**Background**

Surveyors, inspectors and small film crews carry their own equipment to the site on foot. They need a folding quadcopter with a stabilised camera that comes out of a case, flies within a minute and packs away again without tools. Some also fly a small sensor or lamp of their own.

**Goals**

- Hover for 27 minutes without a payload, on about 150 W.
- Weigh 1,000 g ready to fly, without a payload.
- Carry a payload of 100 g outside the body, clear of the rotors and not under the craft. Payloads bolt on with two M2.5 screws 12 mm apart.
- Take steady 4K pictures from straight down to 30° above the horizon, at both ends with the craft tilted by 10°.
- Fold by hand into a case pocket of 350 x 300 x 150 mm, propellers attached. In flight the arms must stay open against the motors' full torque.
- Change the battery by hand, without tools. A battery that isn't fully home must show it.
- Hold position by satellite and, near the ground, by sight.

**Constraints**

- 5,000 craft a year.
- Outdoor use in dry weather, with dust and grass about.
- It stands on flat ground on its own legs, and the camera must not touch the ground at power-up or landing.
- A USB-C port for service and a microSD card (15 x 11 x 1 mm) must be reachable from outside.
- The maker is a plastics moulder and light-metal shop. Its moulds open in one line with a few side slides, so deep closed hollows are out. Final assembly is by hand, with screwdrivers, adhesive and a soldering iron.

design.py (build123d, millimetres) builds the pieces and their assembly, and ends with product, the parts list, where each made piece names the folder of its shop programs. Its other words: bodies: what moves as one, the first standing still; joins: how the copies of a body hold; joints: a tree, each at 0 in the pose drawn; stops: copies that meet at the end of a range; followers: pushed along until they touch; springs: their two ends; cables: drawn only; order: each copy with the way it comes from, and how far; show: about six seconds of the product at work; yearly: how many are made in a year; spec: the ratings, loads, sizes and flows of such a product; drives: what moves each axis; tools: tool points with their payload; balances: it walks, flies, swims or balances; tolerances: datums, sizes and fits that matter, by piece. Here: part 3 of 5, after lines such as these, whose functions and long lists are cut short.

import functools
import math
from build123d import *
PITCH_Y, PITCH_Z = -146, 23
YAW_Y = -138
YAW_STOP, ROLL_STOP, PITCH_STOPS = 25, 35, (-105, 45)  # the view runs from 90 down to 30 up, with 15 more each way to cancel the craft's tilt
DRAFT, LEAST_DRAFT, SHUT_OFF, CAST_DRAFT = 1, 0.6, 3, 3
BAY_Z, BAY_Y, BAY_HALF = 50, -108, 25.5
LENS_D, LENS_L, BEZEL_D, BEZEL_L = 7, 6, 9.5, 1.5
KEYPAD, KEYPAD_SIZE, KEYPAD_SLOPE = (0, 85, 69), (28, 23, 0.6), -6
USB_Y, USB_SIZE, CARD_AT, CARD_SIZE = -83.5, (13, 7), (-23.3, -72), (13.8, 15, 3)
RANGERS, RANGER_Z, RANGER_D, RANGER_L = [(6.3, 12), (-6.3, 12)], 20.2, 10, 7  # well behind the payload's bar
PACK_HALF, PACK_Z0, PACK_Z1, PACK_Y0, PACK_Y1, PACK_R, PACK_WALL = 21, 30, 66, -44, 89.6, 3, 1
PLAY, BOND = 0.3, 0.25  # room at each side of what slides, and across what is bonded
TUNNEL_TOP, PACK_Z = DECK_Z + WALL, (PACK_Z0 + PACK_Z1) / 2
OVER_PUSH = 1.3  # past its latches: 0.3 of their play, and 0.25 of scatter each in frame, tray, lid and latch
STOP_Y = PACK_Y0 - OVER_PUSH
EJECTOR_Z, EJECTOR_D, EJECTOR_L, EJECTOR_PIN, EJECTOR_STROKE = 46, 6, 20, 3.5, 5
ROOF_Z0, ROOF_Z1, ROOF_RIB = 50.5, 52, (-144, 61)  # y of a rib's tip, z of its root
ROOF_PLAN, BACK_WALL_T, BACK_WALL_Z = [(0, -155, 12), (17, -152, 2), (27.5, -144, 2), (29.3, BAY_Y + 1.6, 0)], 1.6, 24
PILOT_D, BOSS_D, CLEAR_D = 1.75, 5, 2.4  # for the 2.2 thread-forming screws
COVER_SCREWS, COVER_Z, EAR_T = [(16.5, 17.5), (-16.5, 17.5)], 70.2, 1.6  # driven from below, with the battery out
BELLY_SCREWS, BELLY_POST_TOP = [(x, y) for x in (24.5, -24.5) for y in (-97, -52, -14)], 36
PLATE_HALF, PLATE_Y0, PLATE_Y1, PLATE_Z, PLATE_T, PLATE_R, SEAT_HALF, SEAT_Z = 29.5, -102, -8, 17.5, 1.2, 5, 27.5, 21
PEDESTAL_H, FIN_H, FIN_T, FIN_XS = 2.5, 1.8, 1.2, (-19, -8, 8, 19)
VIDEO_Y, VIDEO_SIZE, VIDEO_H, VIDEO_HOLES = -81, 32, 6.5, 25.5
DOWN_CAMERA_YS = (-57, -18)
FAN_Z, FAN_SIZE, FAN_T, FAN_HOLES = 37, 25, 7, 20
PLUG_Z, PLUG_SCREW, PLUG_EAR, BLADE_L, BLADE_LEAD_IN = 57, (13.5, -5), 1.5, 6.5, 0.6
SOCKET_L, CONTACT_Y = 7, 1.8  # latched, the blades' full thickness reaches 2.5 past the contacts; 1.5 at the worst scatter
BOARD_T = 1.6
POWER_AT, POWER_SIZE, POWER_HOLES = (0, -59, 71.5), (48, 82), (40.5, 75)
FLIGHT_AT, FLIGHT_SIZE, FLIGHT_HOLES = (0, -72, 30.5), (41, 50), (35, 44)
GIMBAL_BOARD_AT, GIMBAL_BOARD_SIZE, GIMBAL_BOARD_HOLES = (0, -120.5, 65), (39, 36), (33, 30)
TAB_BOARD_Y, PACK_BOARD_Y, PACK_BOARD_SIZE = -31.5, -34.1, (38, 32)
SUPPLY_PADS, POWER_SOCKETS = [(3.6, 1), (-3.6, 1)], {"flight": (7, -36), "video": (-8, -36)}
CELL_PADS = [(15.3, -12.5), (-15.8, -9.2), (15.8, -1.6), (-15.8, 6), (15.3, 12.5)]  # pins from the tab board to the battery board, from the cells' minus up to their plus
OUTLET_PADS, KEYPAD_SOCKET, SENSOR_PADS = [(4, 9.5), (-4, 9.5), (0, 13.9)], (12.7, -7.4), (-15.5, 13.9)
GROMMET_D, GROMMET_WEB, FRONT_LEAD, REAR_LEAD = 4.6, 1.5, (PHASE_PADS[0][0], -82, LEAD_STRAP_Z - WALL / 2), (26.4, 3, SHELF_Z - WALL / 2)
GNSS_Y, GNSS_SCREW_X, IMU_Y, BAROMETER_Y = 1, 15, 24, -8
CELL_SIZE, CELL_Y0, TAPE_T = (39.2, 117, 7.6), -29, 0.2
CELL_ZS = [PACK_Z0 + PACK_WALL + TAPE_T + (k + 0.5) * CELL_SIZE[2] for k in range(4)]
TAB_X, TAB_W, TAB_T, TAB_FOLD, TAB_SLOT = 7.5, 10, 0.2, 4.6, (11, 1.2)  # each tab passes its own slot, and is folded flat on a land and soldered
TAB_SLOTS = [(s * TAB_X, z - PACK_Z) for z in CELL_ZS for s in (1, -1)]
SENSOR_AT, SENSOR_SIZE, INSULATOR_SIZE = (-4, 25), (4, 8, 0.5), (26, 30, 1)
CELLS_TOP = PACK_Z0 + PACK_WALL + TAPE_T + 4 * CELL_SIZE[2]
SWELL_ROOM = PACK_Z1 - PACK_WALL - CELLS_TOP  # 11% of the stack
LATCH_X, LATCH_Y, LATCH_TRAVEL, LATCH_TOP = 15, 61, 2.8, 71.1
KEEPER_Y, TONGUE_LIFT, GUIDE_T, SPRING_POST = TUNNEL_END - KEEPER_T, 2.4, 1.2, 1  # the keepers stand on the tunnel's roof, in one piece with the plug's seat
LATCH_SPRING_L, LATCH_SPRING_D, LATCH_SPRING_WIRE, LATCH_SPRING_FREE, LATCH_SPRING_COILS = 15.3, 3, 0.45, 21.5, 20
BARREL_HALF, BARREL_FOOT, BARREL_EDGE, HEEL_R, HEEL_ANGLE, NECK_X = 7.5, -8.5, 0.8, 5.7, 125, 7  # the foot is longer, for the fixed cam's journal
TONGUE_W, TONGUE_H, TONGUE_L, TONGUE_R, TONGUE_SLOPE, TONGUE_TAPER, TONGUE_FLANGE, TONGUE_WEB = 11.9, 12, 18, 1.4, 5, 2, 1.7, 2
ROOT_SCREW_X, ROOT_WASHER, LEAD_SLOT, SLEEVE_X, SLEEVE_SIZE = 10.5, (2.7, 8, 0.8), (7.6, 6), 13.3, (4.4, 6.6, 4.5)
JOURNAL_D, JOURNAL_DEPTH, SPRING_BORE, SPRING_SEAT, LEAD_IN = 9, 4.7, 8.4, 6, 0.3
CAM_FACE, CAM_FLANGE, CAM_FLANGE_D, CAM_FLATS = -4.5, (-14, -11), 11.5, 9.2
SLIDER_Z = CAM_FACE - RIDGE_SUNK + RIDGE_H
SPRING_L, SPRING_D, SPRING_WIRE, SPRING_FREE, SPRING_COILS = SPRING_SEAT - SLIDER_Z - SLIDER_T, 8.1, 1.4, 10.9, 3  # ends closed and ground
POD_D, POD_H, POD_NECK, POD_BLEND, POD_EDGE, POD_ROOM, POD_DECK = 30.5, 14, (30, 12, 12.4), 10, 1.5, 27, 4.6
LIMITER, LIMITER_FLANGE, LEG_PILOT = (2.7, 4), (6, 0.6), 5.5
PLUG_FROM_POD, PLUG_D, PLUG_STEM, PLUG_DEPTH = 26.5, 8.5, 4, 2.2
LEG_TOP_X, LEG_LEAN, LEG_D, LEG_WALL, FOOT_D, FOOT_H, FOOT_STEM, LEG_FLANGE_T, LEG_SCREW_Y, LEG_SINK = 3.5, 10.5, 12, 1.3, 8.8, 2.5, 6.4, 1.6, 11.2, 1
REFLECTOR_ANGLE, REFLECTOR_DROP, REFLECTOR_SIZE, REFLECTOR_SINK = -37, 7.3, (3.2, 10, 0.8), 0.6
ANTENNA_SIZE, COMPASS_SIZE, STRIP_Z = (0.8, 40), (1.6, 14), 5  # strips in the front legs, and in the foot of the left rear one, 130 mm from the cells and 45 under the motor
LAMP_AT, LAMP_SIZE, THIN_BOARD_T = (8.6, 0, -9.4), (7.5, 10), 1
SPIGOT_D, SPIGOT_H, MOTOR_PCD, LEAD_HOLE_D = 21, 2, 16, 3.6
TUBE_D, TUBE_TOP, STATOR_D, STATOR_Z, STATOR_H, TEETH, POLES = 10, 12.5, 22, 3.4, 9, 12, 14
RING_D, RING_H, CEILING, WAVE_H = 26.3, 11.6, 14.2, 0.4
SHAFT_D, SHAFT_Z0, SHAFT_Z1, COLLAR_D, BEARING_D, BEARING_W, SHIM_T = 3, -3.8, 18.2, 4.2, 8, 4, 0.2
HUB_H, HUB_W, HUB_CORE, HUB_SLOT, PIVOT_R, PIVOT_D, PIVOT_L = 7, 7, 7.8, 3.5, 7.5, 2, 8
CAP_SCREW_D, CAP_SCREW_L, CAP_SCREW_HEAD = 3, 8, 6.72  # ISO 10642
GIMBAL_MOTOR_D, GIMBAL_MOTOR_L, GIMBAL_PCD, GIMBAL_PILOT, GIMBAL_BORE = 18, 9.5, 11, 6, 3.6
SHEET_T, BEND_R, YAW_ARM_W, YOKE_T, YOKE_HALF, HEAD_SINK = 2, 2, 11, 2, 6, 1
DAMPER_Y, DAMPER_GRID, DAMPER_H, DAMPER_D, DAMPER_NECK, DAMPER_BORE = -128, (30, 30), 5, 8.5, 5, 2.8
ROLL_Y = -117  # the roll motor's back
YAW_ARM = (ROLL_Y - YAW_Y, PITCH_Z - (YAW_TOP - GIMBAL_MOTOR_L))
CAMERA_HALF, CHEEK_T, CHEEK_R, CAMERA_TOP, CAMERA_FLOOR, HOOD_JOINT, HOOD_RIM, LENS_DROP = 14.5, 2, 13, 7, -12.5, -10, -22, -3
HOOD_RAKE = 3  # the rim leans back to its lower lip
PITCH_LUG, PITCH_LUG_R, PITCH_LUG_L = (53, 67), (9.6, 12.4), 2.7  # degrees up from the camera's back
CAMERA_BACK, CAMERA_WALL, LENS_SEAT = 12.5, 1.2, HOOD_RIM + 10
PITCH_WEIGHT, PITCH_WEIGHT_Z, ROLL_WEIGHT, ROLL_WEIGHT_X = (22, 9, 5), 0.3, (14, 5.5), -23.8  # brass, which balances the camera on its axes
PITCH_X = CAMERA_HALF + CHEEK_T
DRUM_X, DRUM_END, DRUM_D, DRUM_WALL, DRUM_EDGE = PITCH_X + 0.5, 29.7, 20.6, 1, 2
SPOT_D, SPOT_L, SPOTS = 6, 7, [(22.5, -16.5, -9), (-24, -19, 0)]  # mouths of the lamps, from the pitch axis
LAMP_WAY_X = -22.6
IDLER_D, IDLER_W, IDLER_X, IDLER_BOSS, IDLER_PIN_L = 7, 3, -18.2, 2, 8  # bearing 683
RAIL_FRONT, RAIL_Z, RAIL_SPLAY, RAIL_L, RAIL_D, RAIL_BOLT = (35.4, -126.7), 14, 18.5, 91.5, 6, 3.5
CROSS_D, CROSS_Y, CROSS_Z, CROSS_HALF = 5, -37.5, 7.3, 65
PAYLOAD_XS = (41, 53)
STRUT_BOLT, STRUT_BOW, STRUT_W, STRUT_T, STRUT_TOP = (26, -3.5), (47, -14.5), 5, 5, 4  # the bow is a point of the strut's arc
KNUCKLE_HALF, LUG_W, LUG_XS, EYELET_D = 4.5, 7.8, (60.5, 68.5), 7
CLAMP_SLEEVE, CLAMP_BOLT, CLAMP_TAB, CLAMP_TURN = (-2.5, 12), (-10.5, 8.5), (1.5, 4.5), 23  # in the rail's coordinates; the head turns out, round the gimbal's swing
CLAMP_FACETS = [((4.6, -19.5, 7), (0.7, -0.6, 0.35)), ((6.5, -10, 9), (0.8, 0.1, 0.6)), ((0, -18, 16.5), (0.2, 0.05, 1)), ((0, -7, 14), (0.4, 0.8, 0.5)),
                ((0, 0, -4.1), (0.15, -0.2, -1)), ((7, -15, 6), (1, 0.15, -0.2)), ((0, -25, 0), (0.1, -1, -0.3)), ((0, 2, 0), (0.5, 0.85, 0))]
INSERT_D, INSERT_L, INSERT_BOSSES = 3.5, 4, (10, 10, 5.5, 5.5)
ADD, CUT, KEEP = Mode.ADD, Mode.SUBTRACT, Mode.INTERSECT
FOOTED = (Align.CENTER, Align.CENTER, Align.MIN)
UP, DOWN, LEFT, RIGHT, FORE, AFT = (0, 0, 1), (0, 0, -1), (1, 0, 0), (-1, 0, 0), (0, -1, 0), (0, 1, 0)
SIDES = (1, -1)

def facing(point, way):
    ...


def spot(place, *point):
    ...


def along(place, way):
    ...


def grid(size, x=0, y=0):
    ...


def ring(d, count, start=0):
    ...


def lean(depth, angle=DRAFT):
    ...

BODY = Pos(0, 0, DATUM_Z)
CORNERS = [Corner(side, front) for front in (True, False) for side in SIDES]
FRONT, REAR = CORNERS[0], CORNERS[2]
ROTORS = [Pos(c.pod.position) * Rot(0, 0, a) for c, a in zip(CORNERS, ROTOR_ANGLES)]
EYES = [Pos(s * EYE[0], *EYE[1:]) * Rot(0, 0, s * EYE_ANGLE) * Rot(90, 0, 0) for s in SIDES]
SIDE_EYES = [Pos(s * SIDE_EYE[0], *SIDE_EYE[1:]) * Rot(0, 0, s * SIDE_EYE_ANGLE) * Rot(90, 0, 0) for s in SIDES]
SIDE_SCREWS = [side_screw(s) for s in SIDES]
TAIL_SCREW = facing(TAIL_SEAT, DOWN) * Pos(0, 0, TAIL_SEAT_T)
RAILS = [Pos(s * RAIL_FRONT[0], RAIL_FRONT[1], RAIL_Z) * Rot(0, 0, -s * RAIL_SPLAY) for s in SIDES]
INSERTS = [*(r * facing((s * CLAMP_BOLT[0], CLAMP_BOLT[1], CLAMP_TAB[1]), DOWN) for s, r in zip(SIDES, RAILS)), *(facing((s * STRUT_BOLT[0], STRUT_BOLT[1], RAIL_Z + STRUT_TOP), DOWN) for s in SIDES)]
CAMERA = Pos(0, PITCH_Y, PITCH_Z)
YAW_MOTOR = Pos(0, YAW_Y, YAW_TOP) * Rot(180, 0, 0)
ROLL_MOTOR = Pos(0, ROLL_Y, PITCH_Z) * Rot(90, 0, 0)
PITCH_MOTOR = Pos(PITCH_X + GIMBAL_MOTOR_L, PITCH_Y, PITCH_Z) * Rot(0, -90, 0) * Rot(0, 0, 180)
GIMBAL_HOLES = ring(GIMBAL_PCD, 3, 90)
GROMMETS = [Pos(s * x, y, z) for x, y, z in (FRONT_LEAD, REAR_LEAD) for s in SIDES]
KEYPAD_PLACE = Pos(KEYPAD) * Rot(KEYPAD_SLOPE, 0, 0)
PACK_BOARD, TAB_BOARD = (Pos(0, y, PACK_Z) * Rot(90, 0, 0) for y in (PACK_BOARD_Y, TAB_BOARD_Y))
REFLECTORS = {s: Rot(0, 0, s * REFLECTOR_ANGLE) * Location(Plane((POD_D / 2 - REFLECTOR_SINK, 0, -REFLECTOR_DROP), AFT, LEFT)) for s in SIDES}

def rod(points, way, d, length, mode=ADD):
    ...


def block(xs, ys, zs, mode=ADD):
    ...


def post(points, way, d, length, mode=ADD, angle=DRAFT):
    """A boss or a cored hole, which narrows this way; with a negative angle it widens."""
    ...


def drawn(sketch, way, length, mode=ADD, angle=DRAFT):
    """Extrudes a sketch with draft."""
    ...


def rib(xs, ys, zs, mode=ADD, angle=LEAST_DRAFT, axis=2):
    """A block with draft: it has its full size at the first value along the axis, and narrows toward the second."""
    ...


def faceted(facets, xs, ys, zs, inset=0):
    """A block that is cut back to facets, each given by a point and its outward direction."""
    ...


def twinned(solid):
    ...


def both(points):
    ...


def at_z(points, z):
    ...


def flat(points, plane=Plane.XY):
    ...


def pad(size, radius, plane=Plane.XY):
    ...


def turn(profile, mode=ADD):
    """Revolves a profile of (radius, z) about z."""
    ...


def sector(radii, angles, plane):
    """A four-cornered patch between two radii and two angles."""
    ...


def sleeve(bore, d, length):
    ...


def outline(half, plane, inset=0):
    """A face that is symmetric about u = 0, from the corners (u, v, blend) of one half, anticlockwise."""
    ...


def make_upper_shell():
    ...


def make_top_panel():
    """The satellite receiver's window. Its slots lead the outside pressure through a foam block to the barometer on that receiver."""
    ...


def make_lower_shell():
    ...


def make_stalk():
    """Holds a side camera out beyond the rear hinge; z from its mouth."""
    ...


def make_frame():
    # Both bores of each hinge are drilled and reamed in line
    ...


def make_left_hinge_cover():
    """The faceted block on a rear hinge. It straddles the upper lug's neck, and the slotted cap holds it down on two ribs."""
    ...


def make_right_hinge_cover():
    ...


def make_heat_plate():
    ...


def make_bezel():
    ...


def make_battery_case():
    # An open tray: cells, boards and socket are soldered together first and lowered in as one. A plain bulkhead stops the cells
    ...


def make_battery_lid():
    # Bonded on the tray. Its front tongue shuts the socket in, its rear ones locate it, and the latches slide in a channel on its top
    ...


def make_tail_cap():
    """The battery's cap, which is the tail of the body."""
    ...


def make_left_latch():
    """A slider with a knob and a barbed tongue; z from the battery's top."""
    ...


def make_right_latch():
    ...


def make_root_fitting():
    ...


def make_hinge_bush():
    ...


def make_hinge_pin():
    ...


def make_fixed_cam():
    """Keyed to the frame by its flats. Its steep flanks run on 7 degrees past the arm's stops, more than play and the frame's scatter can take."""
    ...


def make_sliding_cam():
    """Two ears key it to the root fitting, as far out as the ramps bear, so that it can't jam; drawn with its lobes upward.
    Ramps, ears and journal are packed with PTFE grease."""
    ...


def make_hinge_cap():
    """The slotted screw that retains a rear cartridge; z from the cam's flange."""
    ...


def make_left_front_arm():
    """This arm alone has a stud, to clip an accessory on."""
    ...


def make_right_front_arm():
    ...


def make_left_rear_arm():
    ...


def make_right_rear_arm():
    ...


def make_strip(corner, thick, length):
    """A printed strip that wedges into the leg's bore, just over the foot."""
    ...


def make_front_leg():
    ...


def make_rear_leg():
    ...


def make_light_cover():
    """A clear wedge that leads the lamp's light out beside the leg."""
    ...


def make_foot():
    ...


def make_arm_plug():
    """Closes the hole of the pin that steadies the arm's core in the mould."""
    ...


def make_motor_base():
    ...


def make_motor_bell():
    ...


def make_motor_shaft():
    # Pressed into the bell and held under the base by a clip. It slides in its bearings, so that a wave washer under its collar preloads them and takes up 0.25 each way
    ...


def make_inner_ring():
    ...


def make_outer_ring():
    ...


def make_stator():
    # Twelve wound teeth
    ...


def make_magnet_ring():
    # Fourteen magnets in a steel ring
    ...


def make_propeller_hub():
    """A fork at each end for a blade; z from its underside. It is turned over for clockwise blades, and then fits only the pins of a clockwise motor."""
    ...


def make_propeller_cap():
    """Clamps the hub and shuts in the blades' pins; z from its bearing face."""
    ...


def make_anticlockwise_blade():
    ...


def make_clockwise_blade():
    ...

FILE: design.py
# ---- Gimbal
def make_cable_bush():
    # Lines a sheet's hole where the gimbal's leads pass
    with BuildPart() as part:
        turn([(1.9, -1.1), (GIMBAL_PILOT / 2, -1.1), (GIMBAL_PILOT / 2, 0), (3.7, 0), (3.7, 0.9), (1.9, 0.9)])
    return part.part


def damper_plate_holes():
    # (x, y, diameter)
    return [(0, YAW_Y, GIMBAL_PILOT + 0.2), *((x, y, DAMPER_NECK) for x, y in grid(DAMPER_GRID, 0, DAMPER_Y)), *((*spot(YAW_MOTOR, x, y, 0)[:2], 1.9) for x, y in GIMBAL_HOLES),
            *((x, y, 2) for x, y in grid(GIMBAL_BOARD_HOLES, *GIMBAL_BOARD_AT[:2])), (0, -119, 15)]


def damper_plate_outline():
    half = [(19.3, -147.5), (19.3, -130), (12, -127), (12, -121), (19.3, -118), (19.3, -102.5), (12, -102.5), (8, -108)]
    with BuildSketch() as sketch:
        Polygon(*half, *[(-x, y) for x, y in reversed(half)], align=None)
        fillet(sketch.vertices(), 1.5)
    return sketch.sketch


def make_damper_plate():
    with BuildPart() as part:
        extrude(damper_plate_outline(), SHEET_T)
        for x, y, d in damper_plate_holes():
            rod([(x, y, 0)], UP, d, SHEET_T, CUT)
    return part.part


def make_yaw_arm():
    # A bent strap from under the yaw motor to the back of the roll motor; origin on the yaw motor's face
    back, drop = YAW_ARM
    with BuildPart() as part:
        extrude(flat([(0, 0), (back + SHEET_T, 0), (back + SHEET_T, drop), (back, drop), (back, -SHEET_T), (0, -SHEET_T)], Plane.YZ), YAW_ARM_W / 2, both=True)
        edges = part.edges().filter_by(Axis.X)
        fillet(edges.sort_by_distance((0, back + SHEET_T, 0))[0], BEND_R + SHEET_T)
        fillet(part.edges().filter_by(Axis.X).sort_by_distance((0, back, -SHEET_T))[0], BEND_R)
        rod([(0, 0, 0)], DOWN, GIMBAL_MOTOR_D, SHEET_T)
        rod([(0, back, drop)], AFT, GIMBAL_MOTOR_D, SHEET_T)
        rod([(0, 0, 0)], DOWN, GIMBAL_PILOT + 0.2, SHEET_T, CUT)
        rod([(0, back, drop)], AFT, GIMBAL_PILOT + 0.2, SHEET_T, CUT)
        rod([(x, -y, 0) for x, y in GIMBAL_HOLES], DOWN, 1.9, SHEET_T, CUT)
        rod([(x, back, drop + y) for x, y in GIMBAL_HOLES], AFT, 1.9, SHEET_T, CUT)
    return part.part


def motor_holes(place, face, way, bore, sink=0):
    """The cables' bore and three screw holes in a wall on a gimbal motor's face; the heads bear this far under its other side."""
    into = along(place, (0, 0, way))
    with BuildPart() as part:
        rod([spot(place, 0, 0, face)], into, bore, YOKE_T + 0.5)
        rod([spot(place, x, y, face) for x, y in GIMBAL_HOLES], into, 1.9, YOKE_T + 0.5)
        if sink:
            rod([spot(place, x, y, face + way * (YOKE_T - sink)) for x, y in GIMBAL_HOLES], into, 3.4, sink + 0.5)
    return CAMERA.inverse() * part.part


def yoke_hollows():
    """What is cored from the left, the right, the back and the front of the yoke."""
    side = PITCH_X + GIMBAL_MOTOR_L
    with BuildPart() as left:  # the pitch motor's screws, and the camera cable's channel
        add(motor_holes(PITCH_MOTOR, 0, -1, 5, HEAD_SINK))
        block((side + 0.9, side + YOKE_T + 0.5), (0, 12), (-1.3, 1.3))
        block((side - 5, side + YOKE_T + 0.5), (10.5, 15.5), (-1.3, 1.3))
    with BuildPart() as right:  # the idler's seat and the roll weight's
        rod([(-DRUM_X, 0, 0)], RIGHT, IDLER_D - 1, 5)
        rod([(IDLER_X, 0, 0)], RIGHT, IDLER_D + BOND, 6)
        post([(IDLER_X - IDLER_W, 0, 0)], RIGHT, ROLL_WEIGHT[0] - 3, 4, angle=-DRAFT)
        post([(ROLL_WEIGHT_X, 0, 0)], RIGHT, ROLL_WEIGHT[0] + BOND / 2, 7, angle=-LEAST_DRAFT)
    with BuildPart() as front:
        post([spot(Pos(SPOTS[1]), 0, SPOT_L, 0)], FORE, SPOT_D + BOND / 2, SPOT_L + 1, angle=-LEAST_DRAFT)
    return left.part, right.part, motor_holes(ROLL_MOTOR, GIMBAL_MOTOR_L, 1, GIMBAL_PILOT + BOND), front.part


def yoke_moulding():
    back, side = ROLL_Y - GIMBAL_MOTOR_L - PITCH_Y, PITCH_X + GIMBAL_MOTOR_L
    half = [(side, 0), (side + YOKE_T, 0), (side + YOKE_T, back - 7), (side - 4.5, back)]
    inner = [(side - 5.3, back - YOKE_T), (side, back - 7.8)]
    with BuildPart() as part:
        for way in (UP, DOWN):
            drawn(flat([*half, *[(-x, y) for x, y in reversed(half)], *[(-x, y) for x, y in reversed(inner)], *inner]), way, YOKE_HALF)
        rod([(0, back, 0)], FORE, GIMBAL_MOTOR_D, YOKE_T)
        rod([(side, 0, 0)], LEFT, GIMBAL_MOTOR_D, YOKE_T)
        with BuildPart(mode=Mode.PRIVATE) as barrel:
            rod([(-DRUM_X, 0, 0)], RIGHT, GIMBAL_MOTOR_D, DRUM_END - DRUM_X)
            chamfer(barrel.edges().sort_by(Axis.X)[0], 0.4)
        add(barrel.part)
        # Two fingers stop the roll on the yaw arm's edges, and two lugs stop the pitch
        for s in SIDES:
            with BuildPart(mode=Mode.PRIVATE) as finger:
                rib((s * YAW_ARM_W / 2, s * (YAW_ARM_W / 2 + 2.4)), (back + GIMBAL_MOTOR_L + SHEET_T, back - YOKE_T / 2), (8.3, 10.9), angle=-LEAST_DRAFT, axis=1)
            add(Rot(0, s * ROLL_STOP, 0) * finger.part)
        up, down = PITCH_LUG[0] - PITCH_STOPS[1], PITCH_LUG[1] - PITCH_STOPS[0]
        for angles in ((up - 18, up), (down, down + 18)):
            extrude(sector((GIMBAL_MOTOR_D / 2 - 0.5, PITCH_LUG_R[1]), angles, Plane.YZ.offset(-DRUM_X)), 3.5, dir=RIGHT)
        rod([SPOTS[1]], AFT, SPOT_D + 2.4, -SPOTS[1][1] - 5)  # the right lamp's housing
        for hollow in yoke_hollows():
            add(hollow, mode=CUT)
    return part.part

def make_roll_yoke():
    """A fork round the camera: pitch motor on the left, idler bearing on the right; origin on the pitch axis."""
    with BuildPart() as part:
        add(yoke_moulding())
        rod([(LAMP_WAY_X, SPOTS[1][1], 0)], AFT, 2, GIMBAL_MOTOR_D / 2 - SPOTS[1][1], CUT)  # the right lamp's lead passes between bearing and weight
    return part.part


def drum(inset=0):
    with BuildPart() as part:
        post([(DRUM_X, 0, 0)], LEFT, DRUM_D - 2 * inset, DRUM_END - DRUM_X - inset, angle=LEAST_DRAFT)
        fillet(part.edges().sort_by(Axis.X)[-1], DRUM_EDGE - inset)
    return part.part


def drum_slot():
    # Passes the yoke's band and the motor's lead
    with BuildPart() as part:
        rib((DRUM_X - 1, PITCH_X + GIMBAL_MOTOR_L + YOKE_T + 0.1), (5, 14), (-YOKE_HALF - PLAY, YOKE_HALF + PLAY), axis=0)
    return part.part


def lamp_bore():
    with BuildPart() as part:
        seat = spot(Pos(SPOTS[0]), 0, SPOT_L, 0)
        post([seat], FORE, SPOT_D + BOND / 2, SPOT_L + 1, angle=-LEAST_DRAFT)
        rod([seat], AFT, 2.5, 1.3)
    return part.part


def make_pitch_cover():
    """A smooth drum over the pitch motor and its screws, with the left lamp's housing under it; origin on the pitch axis."""
    x, y, z = SPOTS[0]
    with BuildPart() as part:
        add(drum())
        rod([SPOTS[0]], AFT, SPOT_D + 2.4, SPOT_L + 1.2)
        for way in (LEFT, RIGHT):
            drawn(flat([(y + 2, z), (y + SPOT_L + 1.2, z + 1.5), (-6, -7), (-9.6, -0.5)], Plane.YZ.offset(x)), way, 1.5, angle=SHUT_OFF)
        for hollow in (drum(DRUM_WALL), drum_slot(), lamp_bore()):
            add(hollow, mode=CUT)
    return part.part


def camera_room(wall):
    """The inside of the camera's box, which widens toward the hood."""
    length, floor, roof = CAMERA_BACK - wall - HOOD_JOINT, CAMERA_FLOOR + wall, CAMERA_TOP - wall
    with BuildPart() as part:
        with BuildSketch(Plane.YZ) as sketch:
            Polygon((HOOD_JOINT - 5, floor - lean(5, LEAST_DRAFT)), (4 - wall / 3, floor + lean(4 - HOOD_JOINT, LEAST_DRAFT)), (CAMERA_BACK - wall, -5 + wall / 2),
                    (CAMERA_BACK - wall, roof - lean(length, LEAST_DRAFT)), (HOOD_JOINT - 5, roof + lean(5, LEAST_DRAFT)), align=None)
            fillet([v for v in sketch.vertices() if v.X > 0], 2 - wall)
        extrude(amount=CAMERA_HALF + CHEEK_T / 2, both=True)
    return part.part


def cheek_holes():
    # For the pitch motor on the left; for the idler's pin and a driver on the right
    place = CAMERA.inverse() * PITCH_MOTOR
    with BuildPart() as right:
        rod([(-PITCH_X, 0, 0)], LEFT, SHAFT_D + BOND, CHEEK_T + IDLER_BOSS + 0.5)
        rod([(-PITCH_X, *spot(place, x, y, 0)[1:]) for x, y in GIMBAL_HOLES], LEFT, 3.6, PITCH_X + CAMERA_HALF)
    return motor_holes(PITCH_MOTOR, GIMBAL_MOTOR_L, 1, GIMBAL_PILOT + BOND), right.part


def make_camera_housing():
    """A box between two round cheeks; origin on the pitch axis."""
    with BuildPart() as part:
        with BuildSketch(Plane.YZ) as sketch:
            Polygon((HOOD_JOINT, CAMERA_FLOOR), (0, CAMERA_FLOOR - 0.2), (4, CAMERA_FLOOR - 0.1), (CAMERA_BACK, -5), (CAMERA_BACK, CAMERA_TOP + 0.6), (0, CAMERA_TOP + 1.3), (HOOD_JOINT, CAMERA_TOP), align=None)
            fillet([v for v in sketch.vertices() if v.X > 0], 2)
        extrude(amount=CAMERA_HALF + CHEEK_T / 2, both=True)
        add(camera_room(CAMERA_WALL), mode=CUT)
        with BuildPart(mode=Mode.PRIVATE) as cheek:
            rod([(CAMERA_HALF - 1, 0, 0)], LEFT, 2 * CHEEK_R, CHEEK_T + 1)
            chamfer(cheek.edges().sort_by(Axis.X)[-1], 0.6)
            extrude(Pos(CAMERA_HALF - 1, 0, 0) * sketch.sketch, 1 + CHEEK_T / 2, dir=LEFT)
            split(bisect_by=Plane((CAMERA_HALF, -CHEEK_R, 0), z_dir=(1, lean(1, LEAST_DRAFT), 0)))
        add(twinned(cheek.part))
        extrude(sector(PITCH_LUG_R, PITCH_LUG, Plane.YZ.offset(-CAMERA_HALF - 1)), CHEEK_T - 1 + PITCH_LUG_L, dir=RIGHT)  # meets the yoke's pitch stops
        rib((-CAMERA_HALF - 1, IDLER_BOSS - CAMERA_HALF), (-3, CAMERA_BACK - 0.5), (-2.6, 2.6), angle=-LEAST_DRAFT, axis=1)  # holds the idler's pin
        for holes in cheek_holes():
            add(holes, mode=CUT)
    return part.part


def hood_hollow():
    # The lens's seat and bore, and a pocket at each side
    seat = Plane((0, HOOD_JOINT + 2, (CAMERA_TOP + CAMERA_FLOOR) / 2), LEFT, FORE)
    with BuildPart() as part:
        drawn(pad((2 * CAMERA_HALF - 3, CAMERA_TOP - CAMERA_FLOOR - 4.8), 2, seat), FORE, HOOD_JOINT + 2 - LENS_SEAT)
        rod([(0, LENS_SEAT, LENS_DROP)], FORE, 9.5 + BOND, 3)
        for s in SIDES:
            loft([pad(size, 1.2, Plane((s * x, y, z), LEFT, FORE)) for size, x, y, z in (((5, 13), 10.2, LENS_SEAT, -2.6), ((3, 11), 11, HOOD_RIM + 4, -1.9))], ruled=True)
    return part.part


def make_camera_hood():
    across = lambda y: Plane.XZ.offset(-y)
    half = CAMERA_HALF - 0.15
    with BuildPart() as part:
        loft([outline([(half, CAMERA_FLOOR, 1.5), (half, CAMERA_TOP, 1)], across(HOOD_JOINT)), outline([(half - 1.5, CAMERA_FLOOR + 0.2, 8), (half - 0.2, CAMERA_TOP - 1, 1.5)], across(HOOD_RIM))])
        block((-half + 0.1, half - 0.1), (HOOD_JOINT, HOOD_JOINT + 2), (CAMERA_FLOOR + 1.35, CAMERA_TOP - 1.35))  # spigot
        loft([outline([(6.5, LENS_DROP - 6, 5), (6.5, LENS_DROP + 6, 4)], across(HOOD_RIM + 7)), outline([(9.4, CAMERA_FLOOR + 1.7, 6), (10, CAMERA_TOP - 2.3, 2.5)], across(HOOD_RIM))], mode=CUT)
        add(hood_hollow(), mode=CUT)
        extrude(flat([(HOOD_RIM, CAMERA_TOP), (HOOD_RIM - 1, CAMERA_TOP), (HOOD_RIM - 1, CAMERA_FLOOR - 1), (HOOD_RIM + HOOD_RAKE, CAMERA_FLOOR - 1)], Plane.YZ), CAMERA_HALF, both=True, mode=CUT)
    return part.part


# ---- Rail
def make_rail_tube():
    with BuildPart() as part:
        add(sleeve(RAIL_D - 2, RAIL_D, RAIL_L))
        rod([(-RAIL_D, 0, z) for z in (RAIL_BOLT, RAIL_L - RAIL_BOLT)], LEFT, 2.7, 2 * RAIL_D, CUT)
    return part.part


def make_cross_bar():
    with BuildPart() as part:
        Cylinder(CROSS_D / 2, 2 * CROSS_HALF)
        for s in SIDES:
            rod([(0, 0, s * CROSS_HALF)], (0, 0, -s), 2.5, 5.5, CUT)
            rod([(0, 0, s * CROSS_HALF)], (0, 0, -s), 2.05, 7, CUT)
            rod([(-CROSS_D, 0, s * x) for x in PAYLOAD_XS], LEFT, 2.5, 2 * CROSS_D, CUT)
    return part.part


CLAMP_HEAD = Rot(0, 0, CLAMP_TURN)
CLAMP_SCREW = CLAMP_HEAD * facing(*CLAMP_FACETS[0])  # takes a strap or a tether


def clamp_pocket():
    # Cored from the inner side, behind the screw
    return CLAMP_HEAD * faceted([*CLAMP_FACETS[1:6], ((0, -13, 0), (0.1, -1, 0)), ((0, -3, 0), (0.6, 0.8, 0))], (-1, 10), (-30, 5), (-10, 20), 1.6)


def clamp_sleeve():
    """A sleeve for the left rail's front end, with a tab to the body; origin on the tube's end."""
    (start, end), (bolt_x, bolt_y), (low, high) = CLAMP_SLEEVE, CLAMP_BOLT, CLAMP_TAB
    with BuildPart() as part:
        rod([(0, start, 0)], AFT, 2 * KNUCKLE_HALF, end - start)
        chamfer(part.edges().sort_by(Axis.Y)[-1], 0.8)
        fillet(part.edges().sort_by(Axis.Y)[0], -start - 0.3)
        post([(KNUCKLE_HALF, RAIL_BOLT, 0)], RIGHT, BOSS_D, KNUCKLE_HALF, angle=-CAST_DRAFT)
        post([(0, RAIL_BOLT, 0)], RIGHT, BOSS_D + 1, 7, angle=CAST_DRAFT)
        with BuildPart(mode=Mode.PRIVATE) as tab:
            with BuildSketch(Plane.XY.offset(high)):
                with Locations(CLAMP_BOLT):
                    Circle(EYELET_D / 2 - 0.4)
                Polygon((bolt_x, bolt_y + EYELET_D / 2 - 0.4), (bolt_x - 1, bolt_y - EYELET_D / 2 + 0.6), (0, 0), (0, end - 0.2), align=None)
            extrude(amount=high, dir=DOWN)
            split(bisect_by=Plane((*CLAMP_BOLT, low), z_dir=(lean(1), 0, 1)))
        add(tab.part)
    return part.part


def clamp_casting():
    """The left clamp alone has a faceted head, which guards the gimbal's pitch motor."""
    with BuildPart() as part:
        add(clamp_sleeve())
        add(CLAMP_HEAD * faceted(CLAMP_FACETS, (0, 10), (-30, 5), (-10, 20)))
        add(clamp_pocket(), mode=CUT)
    return part.part


def drilled_clamp(casting):
    with BuildPart() as part:
        add(casting)
        rod([(0, 0, 0)], AFT, RAIL_D + 0.1, CLAMP_SLEEVE[1], CUT)
        with Locations(facing((0, 0, 0), FORE)):
            Cone((RAIL_D + 0.1) / 2, 0, 1.1, align=FOOTED, mode=CUT)  # the drill's point
        rod([(KNUCKLE_HALF, RAIL_BOLT, 0)], RIGHT, 2.7, KNUCKLE_HALF, CUT)
        rod([(0, RAIL_BOLT, 0)], RIGHT, 2.5, 10, CUT)
        rod([(*CLAMP_BOLT, 0)], UP, 2.7, 6, CUT)
    return part.part


def make_left_clamp():
    with BuildPart() as part:
        add(drilled_clamp(clamp_casting()))
        rod([spot(CLAMP_SCREW, 0, 0, 0)], along(CLAMP_SCREW, DOWN), 2.5, 10, CUT)
    return part.part


def make_right_clamp():
    return mirror(drilled_clamp(clamp_sleeve()), Plane.YZ)


KNUCKLE = Pos(0, 0, -RAIL_Z) * RAILS[0] * Pos(0, RAIL_L, 0)


def strut_casting():
    """Bows out from the body to a round knuckle on the left rail's rear end, with a lug under it for the cross bar; z from the rail's axis."""
    low, half, drop = STRUT_TOP - STRUT_T, STRUT_W / 2, RAIL_Z - CROSS_Z
    with BuildPart() as part:
        with BuildLine() as bow:
            ThreePointArc(STRUT_BOLT, STRUT_BOW, spot(KNUCKLE, 0, 1.5, 0)[:2])
        with BuildSketch(Plane(bow.line @ 0, (bow.line % 0).cross(Vector(UP)) * -1, bow.line % 0)) as section:
            side = [(half - lean(-low, CAST_DRAFT), low), (half, 0), (half - lean(STRUT_TOP, CAST_DRAFT), STRUT_TOP - 0.4)]
            Polygon(*side, *[(-x, z) for x, z in reversed(side)], align=None)
            fillet(section.vertices().group_by(Axis.Y)[-1], 1.8)
            fillet(section.vertices().group_by(Axis.Y)[0], 0.7)
        sweep()
        for way, height in ((UP, STRUT_TOP), (DOWN, -low)):
            post([(*STRUT_BOLT, 0)], way, EYELET_D, height, angle=CAST_DRAFT)
        with BuildPart(mode=Mode.PRIVATE) as knuckle:
            rod([(0, -2 * RAIL_BOLT, 0)], AFT, 2 * KNUCKLE_HALF, 2 * RAIL_BOLT + KNUCKLE_HALF + 1)
            fillet(knuckle.edges().sort_by(Axis.Y)[-1], KNUCKLE_HALF - 0.5)
            chamfer(knuckle.edges().sort_by(Axis.Y)[0], 0.8)
            rod([(-KNUCKLE_HALF, -RAIL_BOLT, 0)], LEFT, BOSS_D, 2 * KNUCKLE_HALF)
        add(KNUCKLE * knuckle.part)
        with BuildPart(mode=Mode.PRIVATE) as lug:
            with BuildSketch(Plane((LUG_XS[0] - 1, CROSS_Y, 0), AFT, LEFT)):
                Circle(LUG_W / 2 + 0.1)
                with Locations((0, -drop)):
                    Circle(LUG_W / 2 - 0.1)
                Polygon((-LUG_W / 2 - 0.1, 0), (0.1 - LUG_W / 2, -drop), (LUG_W / 2 - 0.1, -drop), (LUG_W / 2 + 0.1, 0), align=None)
            extrude(amount=LUG_XS[1] - LUG_XS[0] + 2)
            for x, s in zip(LUG_XS, SIDES):
                split(bisect_by=Plane((x, 0, -drop), z_dir=(s, 0, lean(1))))
            fillet([e for e in lug.edges() if e.bounding_box().size.X < 1], 1)
        add(lug.part)
    return part.part


def make_left_strut():
    end = (CROSS_HALF, CROSS_Y, CROSS_Z - RAIL_Z)
    with BuildPart() as part:
        add(strut_casting())
        rod([spot(KNUCKLE, 0, 0, 0)], along(KNUCKLE, FORE), RAIL_D + 0.1, 10, CUT)
        rod([spot(KNUCKLE, -KNUCKLE_HALF, -RAIL_BOLT, 0)], along(KNUCKLE, LEFT), 2.7, 2 * KNUCKLE_HALF, CUT)
        rod([end], RIGHT, CROSS_D + 0.1, 6, CUT)
        with Locations(facing(end, LEFT)):
            Cone((CROSS_D + 0.1) / 2, 0, 1.5, align=FOOTED, mode=CUT)  # the drill's point
        rod([end], LEFT, 2.7, 6, CUT)
        rod([(*STRUT_BOLT, STRUT_TOP)], DOWN, 2.7, STRUT_T, CUT)
    return part.part


def make_right_strut():
    return mirror(make_left_strut(), Plane.YZ)


# ---- Boards
def board(size, holes, thickness, wire_pads=()):
    with BuildPart() as part:
        extrude(pad(size, 1.5), thickness)
        if holes:
            rod(at_z(grid(holes), 0), UP, CLEAR_D, thickness, CUT)
        if wire_pads:
            rod(at_z(wire_pads, 0), UP, 2.7, thickness, CUT)
    return part.part


def make_power_board():
    return board(POWER_SIZE, POWER_HOLES, BOARD_T, SUPPLY_PADS)


def make_flight_board():
    return board(FLIGHT_SIZE, FLIGHT_HOLES, BOARD_T)


def make_gimbal_board():
    return board(GIMBAL_BOARD_SIZE, GIMBAL_BOARD_HOLES, BOARD_T)


def make_battery_board():
    return board(PACK_BOARD_SIZE, None, THIN_BOARD_T, CELL_PADS[::4] + OUTLET_PADS[:2])


def make_tab_board():
    with BuildPart() as part:
        add(board(PACK_BOARD_SIZE, None, THIN_BOARD_T, CELL_PADS[::4]))
        with BuildSketch(), Locations(*TAB_SLOTS):
            SlotOverall(*TAB_SLOT)
        extrude(amount=THIN_BOARD_T, mode=CUT)
    return part.part


def make_lamp_board():
    return board(LAMP_SIZE, None, THIN_BOARD_T)


def make_hinge_spring():
    return sleeve(SPRING_D - 2 * SPRING_WIRE, SPRING_D, SPRING_L)


def make_latch_spring():
    return sleeve(LATCH_SPRING_D - 2 * LATCH_SPRING_WIRE, LATCH_SPRING_D, LATCH_SPRING_L)


# ---- Bought parts
def make_screw(d, length, head_d, head_h, kind):
    """Kinds: "cap" and "button" with a hexagon socket, "tapping" with a point and a cross."""
    tip = (0.8 * d, 0.1 * d) if kind == "tapping" else (0.12 * d, 0.38 * d)
    crown = {"cap": (0.9, 0.46), "button": (0.3, 0.27), "tapping": (0.55, 0.33)}[kind]
    with BuildPart() as part:
        turn([(0, -length), (tip[1], -length), (d / 2, tip[0] - length), (d / 2, 0), (head_d / 2, 0), (head_d / 2, crown[0] * head_h), (crown[1] * head_d, head_h), (0, head_h)])
        with BuildSketch(Plane.XY.offset(head_h)):
            if kind == "tapping":
                Rectangle(d, 0.22 * d)
                Rectangle(0.22 * d, d)
            else:
                RegularPolygon((0.38 if kind == "cap" else 0.3) * d, 6, major_radius=False)
        extrude(amount=-0.55 * head_h, mode=CUT)
    return part.part


def make_cap_screw():
    r, head = CAP_SCREW_D / 2, CAP_SCREW_HEAD / 2
    with BuildPart() as part:
        turn([(0, -CAP_SCREW_L), (r - 0.3, -CAP_SCREW_L), (r, 0.3 - CAP_SCREW_L), (r, r - head), (head, 0), (0, 0)])
        with BuildSketch():
            RegularPolygon(1, 6, major_radius=False)
        extrude(amount=-1.3, mode=CUT)
    return part.part


def make_pin(d, length):
    with BuildPart() as part:
        rod([(0, 0, 0)], UP, d, length)
        chamfer(part.edges().filter_by(GeomType.CIRCLE), d / 10)
    return part.part


def make_nut(d, across, height):
    with BuildPart() as part:
        with BuildSketch():
            RegularPolygon(across / 2, 6, major_radius=False)
            Circle(d / 2, mode=CUT)
        extrude(amount=height)
    return part.part


def make_insert():
    with BuildPart() as part:
        turn([(1.25, -INSERT_L), (INSERT_D / 2, -INSERT_L), (INSERT_D / 2, 0), (1.25, 0)])
    return part.part


def make_e_clip():
    with BuildPart() as part:
        add(sleeve(2.3, 6, 0.6))
        extrude(flat([(0, 0.95), (0, -0.95), (3.5, -1.5), (3.5, 1.5)]), 0.6, dir=UP, mode=CUT)
    return part.part


def make_lens_module(d, length):
    """A round camera, lamp or range finder that looks along +z from z = 0."""
    with BuildPart() as part:
        turn([(0, -length), (d / 2, -length), (d / 2, 0), (0.36 * d, 0), (0.3 * d, -0.7), (0.15 * d, -0.35), (0, -0.25)])
    return part.part


def make_camera_module():
    """Lens barrel, holder and sensor board; z = 0 where the barrel's collar seats in the hood."""
    with BuildPart() as part:
        turn([(0, -8), (4.75, -8), (4.75, -1.2), (6, -1.2), (6, 0), (4.75, 0), (4.75, 4.6), (3.6, 4.6), (3.2, 3.8), (1.6, 4.3), (0, 4.45)])
        block((-6, 6), (-6, 6), (-14, -8))
        block((-9, 9), (-6.8, 6.8), (-15, -14))
    return part.part


def make_gimbal_stator():
    with BuildPart() as part:
        turn([(3, 0), (GIMBAL_MOTOR_D / 2, 0), (GIMBAL_MOTOR_D / 2, 2.8), (7.2, 2.8), (7.2, 6), (3, 6)])
        rod(at_z(GIMBAL_HOLES, 0), UP, 1.6, 2.8, CUT)
    return part.part


def make_gimbal_rotor():
    r, bore, pilot = GIMBAL_MOTOR_D / 2, GIMBAL_BORE / 2, GIMBAL_PILOT / 2
    with BuildPart() as part:
        turn([(bore, 0.3), (pilot, 0.3), (pilot, 6.2), (7.5, 6.2), (7.5, 3), (r, 3), (r, GIMBAL_MOTOR_L), (pilot, GIMBAL_MOTOR_L), (pilot, GIMBAL_MOTOR_L + 0.8), (bore, GIMBAL_MOTOR_L + 0.8)])
        rod(at_z(GIMBAL_HOLES, GIMBAL_MOTOR_L), DOWN, 1.6, 2.8, CUT)
    return part.part


def make_damper():
    # A hollow ball whose necks are pulled through the roof and the damper plate; four carry the gimbal at about 24 Hz
    r, neck, bore, low, high, wall = DAMPER_D / 2, DAMPER_NECK / 2, DAMPER_BORE / 2, ROOF_Z0 - ROOF_Z1, DAMPER_H + SHEET_T, 0.6
    with BuildPart() as part:
        with BuildSketch(Plane.XZ):
            with BuildLine():
                Polyline((3.4, 0), (neck, 0), (neck, low), (3.2, low), (2.2, low - 1.4), (bore, low - 1.4), (bore, wall), (3, wall))
                ThreePointArc((3, wall), (r - wall, DAMPER_H / 2), (3, DAMPER_H - wall))
                Polyline((3, DAMPER_H - wall), (bore, DAMPER_H - wall), (bore, high + 1.4), (2.2, high + 1.4), (3.2, high), (neck, high), (neck, DAMPER_H), (3.4, DAMPER_H))
                ThreePointArc((3.4, DAMPER_H), (r, DAMPER_H / 2), (3.4, 0))
            make_face()
        revolve(axis=Axis.Z)
    return part.part


def make_grommet():
    # Grips a motor's lead ahead of its solder joints
    groove, web = GROMMET_D / 2, GROMMET_WEB / 2
    half = [(groove, web), (groove + 0.9, web), (groove + 0.5, web + 1), (1.4, web + 1)]
    with BuildPart() as part:
        turn([*((r, -z) for r, z in reversed(half)), *half])
    return part.part


def make_cable_sleeve():
    # Shrunk on an arm's leads and bonded in the tongue's channel, so that no pull reaches the motor
    width, height, length = SLEEVE_SIZE
    with BuildPart() as part:
        extrude(pad((width, height), 1.4, Plane.YZ), length)
        extrude(pad((width - 0.7, height - 0.7), 1.1, Plane.YZ), length, mode=CUT)
    return part.part


def make_fan():
    with BuildPart() as part:
        extrude(pad((FAN_SIZE, FAN_SIZE), 2.5), FAN_T)
        rod([(0, 0, 0)], UP, FAN_SIZE - 1.6, FAN_T, CUT)
        rod([(0, 0, 0.5)], UP, 12, FAN_T - 0.5)
        with Locations((0, 0, FAN_T - 0.5)):
            Box(FAN_SIZE - 1, 1.5, 1)
        with Locations(*[Rot(0, 0, 360 * k / 7) * Pos(8.2, 0, 3) * Rot(40, 0, 0) for k in range(7)]):
            Box(5.6, 5.5, 0.5)
        rod(at_z(grid((FAN_HOLES, FAN_HOLES)), 0), UP, 2.8, FAN_T, CUT)
    return part.part


def make_video_module():
    with BuildPart() as part:
        extrude(pad((VIDEO_SIZE, VIDEO_SIZE), 2), VIDEO_H)
        with Locations((0, 0, VIDEO_H)), GridLocations(3, 0, 6, 1):
            Box(1, VIDEO_SIZE - 4, 1.5, align=FOOTED)
        rod(at_z(grid((VIDEO_HOLES, VIDEO_HOLES)), 0), UP, 2.3, VIDEO_H, CUT)
    return part.part


def make_receiver():
    with BuildPart() as part:
        extrude(pad((2 * GNSS_SCREW_X + 6, 24), 2), BOARD_T)
        extrude(pad((18, 18), 2, Plane((0, 3, BOARD_T))), 4)
        block((-8, 8), (-6, 6), (-2.4, 0))
        rod(both([(GNSS_SCREW_X, 0, 0)]), UP, CLEAR_D, BOARD_T, CUT)
    return part.part


def make_box(size, radius):
    with BuildPart() as part:
        extrude(pad(size[:2], radius), size[2])
    return part.part


def make_cell():
    with BuildPart() as part:
        extrude(pad((CELL_SIZE[0], CELL_SIZE[2]), 2, Plane((0, 0, 0), LEFT, AFT)), CELL_SIZE[1])
    return part.part


def connector_blades(half, mode):
    # Seven blades or their slots, from the corners (x, y) of half of one
    for k in range(-3, 4):
        extrude(Pos(2.5 * k, 0, 0) * flat([*half, *((-x, y) for x, y in reversed(half))]), 2.5 + (mode == CUT) * BLADE_LEAD_IN, both=True, mode=mode)


def make_battery_plug():
    """Seven bevelled blades; y = 0 at their roots."""
    with BuildPart() as part:
        block((-10, 10), (-8, 0), (-4, 4))
        extrude(pad((2 * PLUG_SCREW[0] + BOSS_D, BOSS_D), 2, Plane((0, PLUG_SCREW[1], -4))), PLUG_EAR)
        connector_blades([(0.3, 0), (0.3, BLADE_L - 0.6), (0.1, BLADE_L)], ADD)
        rod(both([(*PLUG_SCREW, -4)]), UP, CLEAR_D, PLUG_EAR, CUT)
    return part.part


def make_battery_socket():
    """Each slot has a funnel, and sprung contacts that follow the blade."""
    with BuildPart() as part:
        block((-10, 10), (0, SOCKET_L), (-4, 4))
        block((-11.5, 11.5), (1.5, 2.7), (-4, 4))
        mouth = 0.3 + BLADE_LEAD_IN
        connector_blades([(mouth, 0), (0.45, 1), (0.3, CONTACT_Y), (0.45, CONTACT_Y + 1), (0.45, BLADE_L + 0.1)], CUT)
    return part.part


def make_ejector_body():
    # A spring plunger, which presses the battery back on its latches and throws it out if they have not caught
    r, pin = EJECTOR_D / 2, EJECTOR_PIN / 2
    with BuildPart() as part:
        turn([(0, -EJECTOR_L), (r, -EJECTOR_L), (r, -1), (r + 0.75, -1), (r + 0.75, 0), (pin, 0), (pin, -10), (0, -10)])
    return part.part


def make_limiter():
    # Bonded in the pod's deck: the motor's screw clamps metal on metal, and the nylon bears only thrust
    (bore, d), (flange, t), length = LIMITER, LIMITER_FLANGE, POD_DECK - SPIGOT_H
    with BuildPart() as part:
        turn([(bore / 2, 0), (flange / 2, 0), (flange / 2, t), (d / 2, t), (d / 2, length), (bore / 2, length)])
    return part.part


def make_card_holder():
    # Takes a microSD card, 15 x 11 x 1
    with BuildPart() as part:
        extrude(pad(CARD_SIZE[:2], 0.5), CARD_SIZE[2])
        block((-CARD_SIZE[0] / 2, CARD_SIZE[0] / 2 - 0.5), (-5.6, 5.6), (1, 2.1), CUT)
    return part.part


# ---- Where the copies stand
BOARD_SCREWS = [facing((x, y, POWER_AT[2] + BOARD_T), UP) for x, y in grid(POWER_HOLES, *POWER_AT[:2]) + both([(GNSS_SCREW_X, GNSS_Y)])]
FLIGHT_SCREWS = [facing((x, y, FLIGHT_AT[2]), DOWN) for x, y in grid(FLIGHT_HOLES, *FLIGHT_AT[:2])]
PLUG_SCREWS = [facing(p, UP) for p in both([(PLUG_SCREW[0], STOP_Y + PLUG_SCREW[1], PLUG_Z - 4 + PLUG_EAR)])]
EJECTOR = facing((0, STOP_Y, EJECTOR_Z), AFT)
LEG_SCREWS = [c.pod * facing((0, s * LEG_SCREW_Y, LEG_SINK - POD_H), DOWN) for c in CORNERS for s in SIDES]
MOTOR_SCREWS = [c.pod * facing((x, y, -POD_DECK), DOWN) for c in CORNERS for x, y in ring(MOTOR_PCD, 3)]
ROOT_WASHERS = [c.tongue * facing((ROOT_SCREW_X, 0, -BARREL_HALF), DOWN) for c in CORNERS]
HINGE_SCREWS = [c.cam * facing((0, 0, CAM_FLANGE[0]), DOWN) for c in CORNERS]
GIMBAL_MOTORS = [YAW_MOTOR, ROLL_MOTOR, PITCH_MOTOR]
STATOR_SIDE, ROTOR_SIDE = (-SHEET_T, DOWN), (GIMBAL_MOTOR_L + SHEET_T, UP)
GIMBAL_SCREWS = [m * facing((x, y, z), way) for m in GIMBAL_MOTORS[:2] for z, way in (STATOR_SIDE, ROTOR_SIDE) for x, y in GIMBAL_HOLES]
CAMERA_SCREWS = [PITCH_MOTOR * facing((x, y, ROTOR_SIDE[0]), UP) for x, y in GIMBAL_HOLES]
SUNK_SCREWS = [PITCH_MOTOR * facing((x, y, HEAD_SINK - YOKE_T), DOWN) for x, y in GIMBAL_HOLES]
CABLE_BUSHES = [YAW_MOTOR * facing((0, 0, -SHEET_T), DOWN), YAW_MOTOR * facing((0, 0, GIMBAL_MOTOR_L + SHEET_T), UP), ROLL_MOTOR * facing((0, 0, -SHEET_T), DOWN)]
GIMBAL_POSTS = grid(GIMBAL_BOARD_HOLES, *GIMBAL_BOARD_AT[:2])
RAIL_SCREWS = [r * facing((s * KNUCKLE_HALF, y, 0), (s, 0, 0)) for y in (RAIL_BOLT, RAIL_L - RAIL_BOLT) for s, r in zip(SIDES, RAILS)]
MOUNT_SCREWS = [*(place * Pos(0, 0, CLAMP_TAB[1] - CLAMP_TAB[0]) for place in INSERTS[:2]), *(place * Pos(0, 0, STRUT_T) for place in INSERTS[2:])]
STRUT_SCREWS = [facing((s * LUG_XS[1], CROSS_Y, CROSS_Z), (s, 0, 0)) for s in SIDES]
BEARINGS = [c.pod * Pos(0, 0, z) for c in CORNERS for z in (-SPIGOT_H, TUBE_TOP - BEARING_W)]
IDLER = CAMERA * facing((IDLER_X, 0, 0), RIGHT)
VISION = [*(e * Pos(0, 0, -BEZEL_L) for e in EYES), *SIDE_EYES, *(facing((0, y, PLATE_Z - PLATE_T), DOWN) for y in DOWN_CAMERA_YS)]
LATCHES = [Pos(s * LATCH_X, LATCH_Y, PACK_Z1) for s in SIDES]
LATCH_SPRINGS = [facing((s * SPRING_POST, LATCH_Y, PACK_Z1 + LATCH_SPRING_D / 2 + 0.1), (s, 0, 0)) for s in SIDES]
*ANTENNAS, COMPASS = (c.pod * c.leg * Pos(0, 0, STRIP_Z - c.leg_length) for c in CORNERS[:3])
PLATE_TOP = PLATE_Z + PEDESTAL_H

if __name__ == "__main__":
    tapping, long_tapping = (make_screw(2.2, length, 4.2, 1.8, "tapping") for length in (6, 9.5))
    button_screw, gimbal_screw, module_screw = make_screw(2.5, 6, 4.7, 1.4, "button"), make_screw(1.6, 4, 3, 1.6, "cap"), make_screw(2, 10, 3.8, 2, "cap")
    rail_screw, strut_screw = (make_screw(2.5, length, 4.5, 2.5, "cap") for length in (12, 8))
    fitting, bush, hinge_pin, fixed_cam, sliding_cam, hinge_spring = make_root_fitting(), make_hinge_bush(), make_hinge_pin(), make_fixed_cam(), make_sliding_cam(), make_hinge_spring()
    base, bell, shaft, stator, magnet_ring, clip = make_motor_base(), make_motor_bell(), make_motor_shaft(), make_stator(), make_magnet_ring(), make_e_clip()
    hub, cap, pivot, blades = make_propeller_hub(), make_propeller_cap(), make_pin(PIVOT_D, PIVOT_L), {1: make_anticlockwise_blade(), -1: make_clockwise_blade()}

    front_leg, rear_leg, foot, light_cover, lamp_board, arm_plug = make_front_leg(), make_rear_leg(), make_foot(), make_light_cover(), make_lamp_board(), make_arm_plug()
    gimbal_stator, gimbal_rotor, damper, bezel, hinge_cap = make_gimbal_stator(), make_gimbal_rotor(), make_damper(), make_bezel(), make_hinge_cap()
    cell, latch_spring, rail_tube, stalk, sunk_screw = make_cell(), make_latch_spring(), make_rail_tube(), make_stalk(), make_screw(1.6, 3, 3, 1.6, "cap")
    assembly = Compound(children=[
        BODY * make_frame(),  # Frame-1
        BODY * make_upper_shell(),  # Upper shell-1
        BODY * make_lower_shell(),  # Lower shell-1
        BODY * make_top_panel(),  # Top panel-1
        BODY * Pos(0, 0, PLATE_Z) * make_heat_plate(),  # Heat plate-1
        *[BODY * eye * bezel for eye in EYES],  # Bezel
        *[BODY * eye * stalk for eye in SIDE_EYES],  # Stalk
        *[BODY * place * make_lens_module(LENS_D, LENS_L) for place in VISION],  # Vision camera
        *[BODY * facing(p, DOWN) * make_lens_module(RANGER_D, RANGER_L) for p in at_z(RANGERS, RANGER_Z)],  # Range finder
        BODY * Pos(*CARD_AT, SEAT_Z) * make_card_holder(),  # Card holder-1
        BODY * Pos(0, VIDEO_Y, PLATE_TOP) * make_video_module(),  # Video module-1
        BODY * Pos(0, BAY_Y + BACK_WALL_T, FAN_Z) * Rot(-90, 0, 0) * make_fan(),  # Fan-1
        BODY * Pos(0, STOP_Y, PLUG_Z) * make_battery_plug(),  # Battery plug-1
        BODY * EJECTOR * make_ejector_body(),  # Ejector body-1
        BODY * EJECTOR * Pos(0, 0, OVER_PUSH - 9) * make_pin(EJECTOR_PIN, 9),  # Ejector pin-1
        *[BODY * place * make_grommet() for place in GROMMETS],  # Grommet
        BODY * Pos(POWER_AT) * make_power_board(),  # Power board-1
        BODY * Pos(FLIGHT_AT) * make_flight_board(),  # Flight board-1
        BODY * Pos(0, GNSS_Y, POWER_AT[2]) * make_receiver(),  # Satellite receiver-1
        BODY * Pos(0, BAROMETER_Y, POWER_AT[2] + BOARD_T) * make_box((19, 3.6, 9), 1.5),  # Barometer foam-1
        BODY * Pos(0, IMU_Y, TUNNEL_TOP) * make_box((16, 13, 1.5), 2),  # Gel pad-1
        BODY * Pos(0, IMU_Y, TUNNEL_TOP + 1.5) * make_box((16, 13, 4.5), 2),  # Inertial module-1
        *[BODY * place * tapping for place in BOARD_SCREWS + FLIGHT_SCREWS + PLUG_SCREWS],  # Board screw
        *[BODY * facing((x, y, COVER_Z - EAR_T), DOWN) * tapping for x, y in COVER_SCREWS],  # Cover screw
        *[BODY * facing((x, y, PLATE_Z - PLATE_T), DOWN) * long_tapping for x, y in BELLY_SCREWS],  # Belly screw
        BODY * TAIL_SCREW * tapping,  # Tail screw-1
        *[BODY * place * tapping for place in SIDE_SCREWS],  # Side screw
        *[BODY * Pos(x, y, PLATE_TOP + VIDEO_H) * module_screw for x, y in grid((VIDEO_HOLES, VIDEO_HOLES), 0, VIDEO_Y)],  # Module screw, thread lock
        *[BODY * Pos(x, y, GIMBAL_BOARD_AT[2] + BOARD_T) * module_screw for x, y in GIMBAL_POSTS],  # Module screw, thread lock
        BODY * make_battery_case(),  # Battery case-1
        BODY * make_battery_lid(),  # Battery lid-1
        BODY * make_tail_cap(),  # Tail cap-1
        *[BODY * Pos(0, CELL_Y0, z) * cell for z in CELL_ZS],  # Cell
        BODY * Pos(0, CELL_Y0 + CELL_SIZE[1] / 2, PACK_Z0 + PACK_WALL) * make_box((30, 100, TAPE_T), 1),  # Cell tape-1
        *[BODY * Pos(0, CELL_Y0 + y, CELLS_TOP) * make_box((18, 10, SWELL_ROOM), 1) for y in (8, SENSOR_AT[1] - CELL_Y0, CELL_SIZE[1] - 18)],  # Cell pad
        BODY * Pos(*SENSOR_AT, CELLS_TOP) * make_box(SENSOR_SIZE, 1),  # Cell thermistor-1
        BODY * TAB_BOARD * make_tab_board(),  # Tab board-1
        BODY * PACK_BOARD * Pos(0, 0, -INSULATOR_SIZE[2]) * make_box(INSULATOR_SIZE, 1),  # Tab insulator-1
        BODY * PACK_BOARD * make_battery_board(),  # Battery board-1
        BODY * Pos(0, PACK_Y0, PLUG_Z) * make_battery_socket(),  # Battery socket-1
        BODY * KEYPAD_PLACE * make_box(KEYPAD_SIZE, 2),  # Keypad-1
        BODY * LATCHES[0] * make_left_latch(),  # Left latch-1
        BODY * LATCHES[1] * make_right_latch(),  # Right latch-1
        *[BODY * place * latch_spring for place in LATCH_SPRINGS],  # Latch spring
        BODY * CORNERS[0].arm * make_left_front_arm(),  # Left front arm-1
        BODY * CORNERS[1].arm * make_right_front_arm(),  # Right front arm-1
        BODY * CORNERS[2].arm * make_left_rear_arm(),  # Left rear arm-1
        BODY * CORNERS[3].arm * make_right_rear_arm(),  # Right rear arm-1
        *[BODY * c.hinge * fitting for c in CORNERS],  # Root fitting
        *[BODY * place * sleeve(*ROOT_WASHER) for place in ROOT_WASHERS],  # Root washer
        *[BODY * place * Pos(0, 0, ROOT_WASHER[2]) * button_screw for place in ROOT_WASHERS],  # Root screw, thread lock
        *[BODY * c.tongue * Pos(SLEEVE_X, c.side * (TONGUE_WEB + SLEEVE_SIZE[0]) / 2, 0) * make_cable_sleeve() for c in CORNERS],  # Cable sleeve
        *[BODY * c.hinge * bush for c in CORNERS],  # Hinge bush
        *[BODY * c.cam * hinge_pin for c in CORNERS],  # Hinge pin
        *[BODY * c.cam * fixed_cam for c in CORNERS],  # Fixed cam
        *[BODY * c.hinge * Pos(0, 0, SLIDER_Z) * Rot(180, 0, 0) * sliding_cam for c in CORNERS],  # Sliding cam
        *[BODY * c.hinge * Pos(0, 0, SPRING_SEAT - SPRING_L) * hinge_spring for c in CORNERS],  # Hinge spring
        *[BODY * place * button_screw for place in HINGE_SCREWS[:2]],  # Hinge screw, thread lock
        *[BODY * place * hinge_cap for place in HINGE_SCREWS[2:]],  # Hinge cap
        BODY * CORNERS[2].lean * make_left_hinge_cover(),  # Left hinge cover-1
        BODY * CORNERS[3].lean * make_right_hinge_cover(),  # Right hinge cover-1
        *[BODY * c.pod * Pos(-PLUG_FROM_POD, 0, 0) * arm_plug for c in CORNERS],  # Arm plug
        *[BODY * c.pod * front_leg for c in CORNERS[:2]],  # Front leg
        *[BODY * c.pod * rear_leg for c in CORNERS[2:]],  # Rear leg
        *[BODY * place * tapping for place in LEG_SCREWS],  # Leg screw
        *[BODY * c.pod * c.leg * Pos(0, 0, -c.leg_length) * foot for c in CORNERS],  # Foot
        *[BODY * c.pod * light_cover for c in CORNERS],  # Light cover
        *[BODY * c.pod * Pos(LAMP_AT) * Rot(180, 0, 0) * lamp_board for c in CORNERS],  # Lamp board
        *[BODY * place * make_strip(FRONT, *ANTENNA_SIZE) for place in ANTENNAS],  # Antenna
        BODY * COMPASS * make_strip(REAR, *COMPASS_SIZE),  # Compass-1
        *[BODY * c.pod * REFLECTORS[c.side] * make_box(REFLECTOR_SIZE, 0.3) for c in CORNERS[:2]],  # Reflector
        *[BODY * c.pod * base for c in CORNERS],  # Motor base
        *[BODY * place * Rot(180, 0, 0) * make_limiter() for place in MOTOR_SCREWS],  # Limiter
        *[BODY * place * button_screw for place in MOTOR_SCREWS],  # Motor screw, thread lock
        *[BODY * c.pod * stator for c in CORNERS],  # Motor stator
        *[BODY * place * make_outer_ring() for place in BEARINGS],  # Bearing outer ring
        *[BODY * place * make_inner_ring() for place in BEARINGS],  # Bearing inner ring
        *[BODY * r * magnet_ring for r in ROTORS],  # Magnet ring
        *[BODY * r * bell for r in ROTORS],  # Motor bell
        *[BODY * r * shaft for r in ROTORS],  # Motor shaft
        *[BODY * r * Pos(0, 0, -SPIGOT_H - SHIM_T) * sleeve(SHAFT_D + 0.05, 4.5, SHIM_T) for r in ROTORS],  # Shim
        *[BODY * r * Pos(0, 0, TUBE_TOP) * sleeve(SHAFT_D + 0.1, 4.5, WAVE_H) for r in ROTORS],  # Wave washer
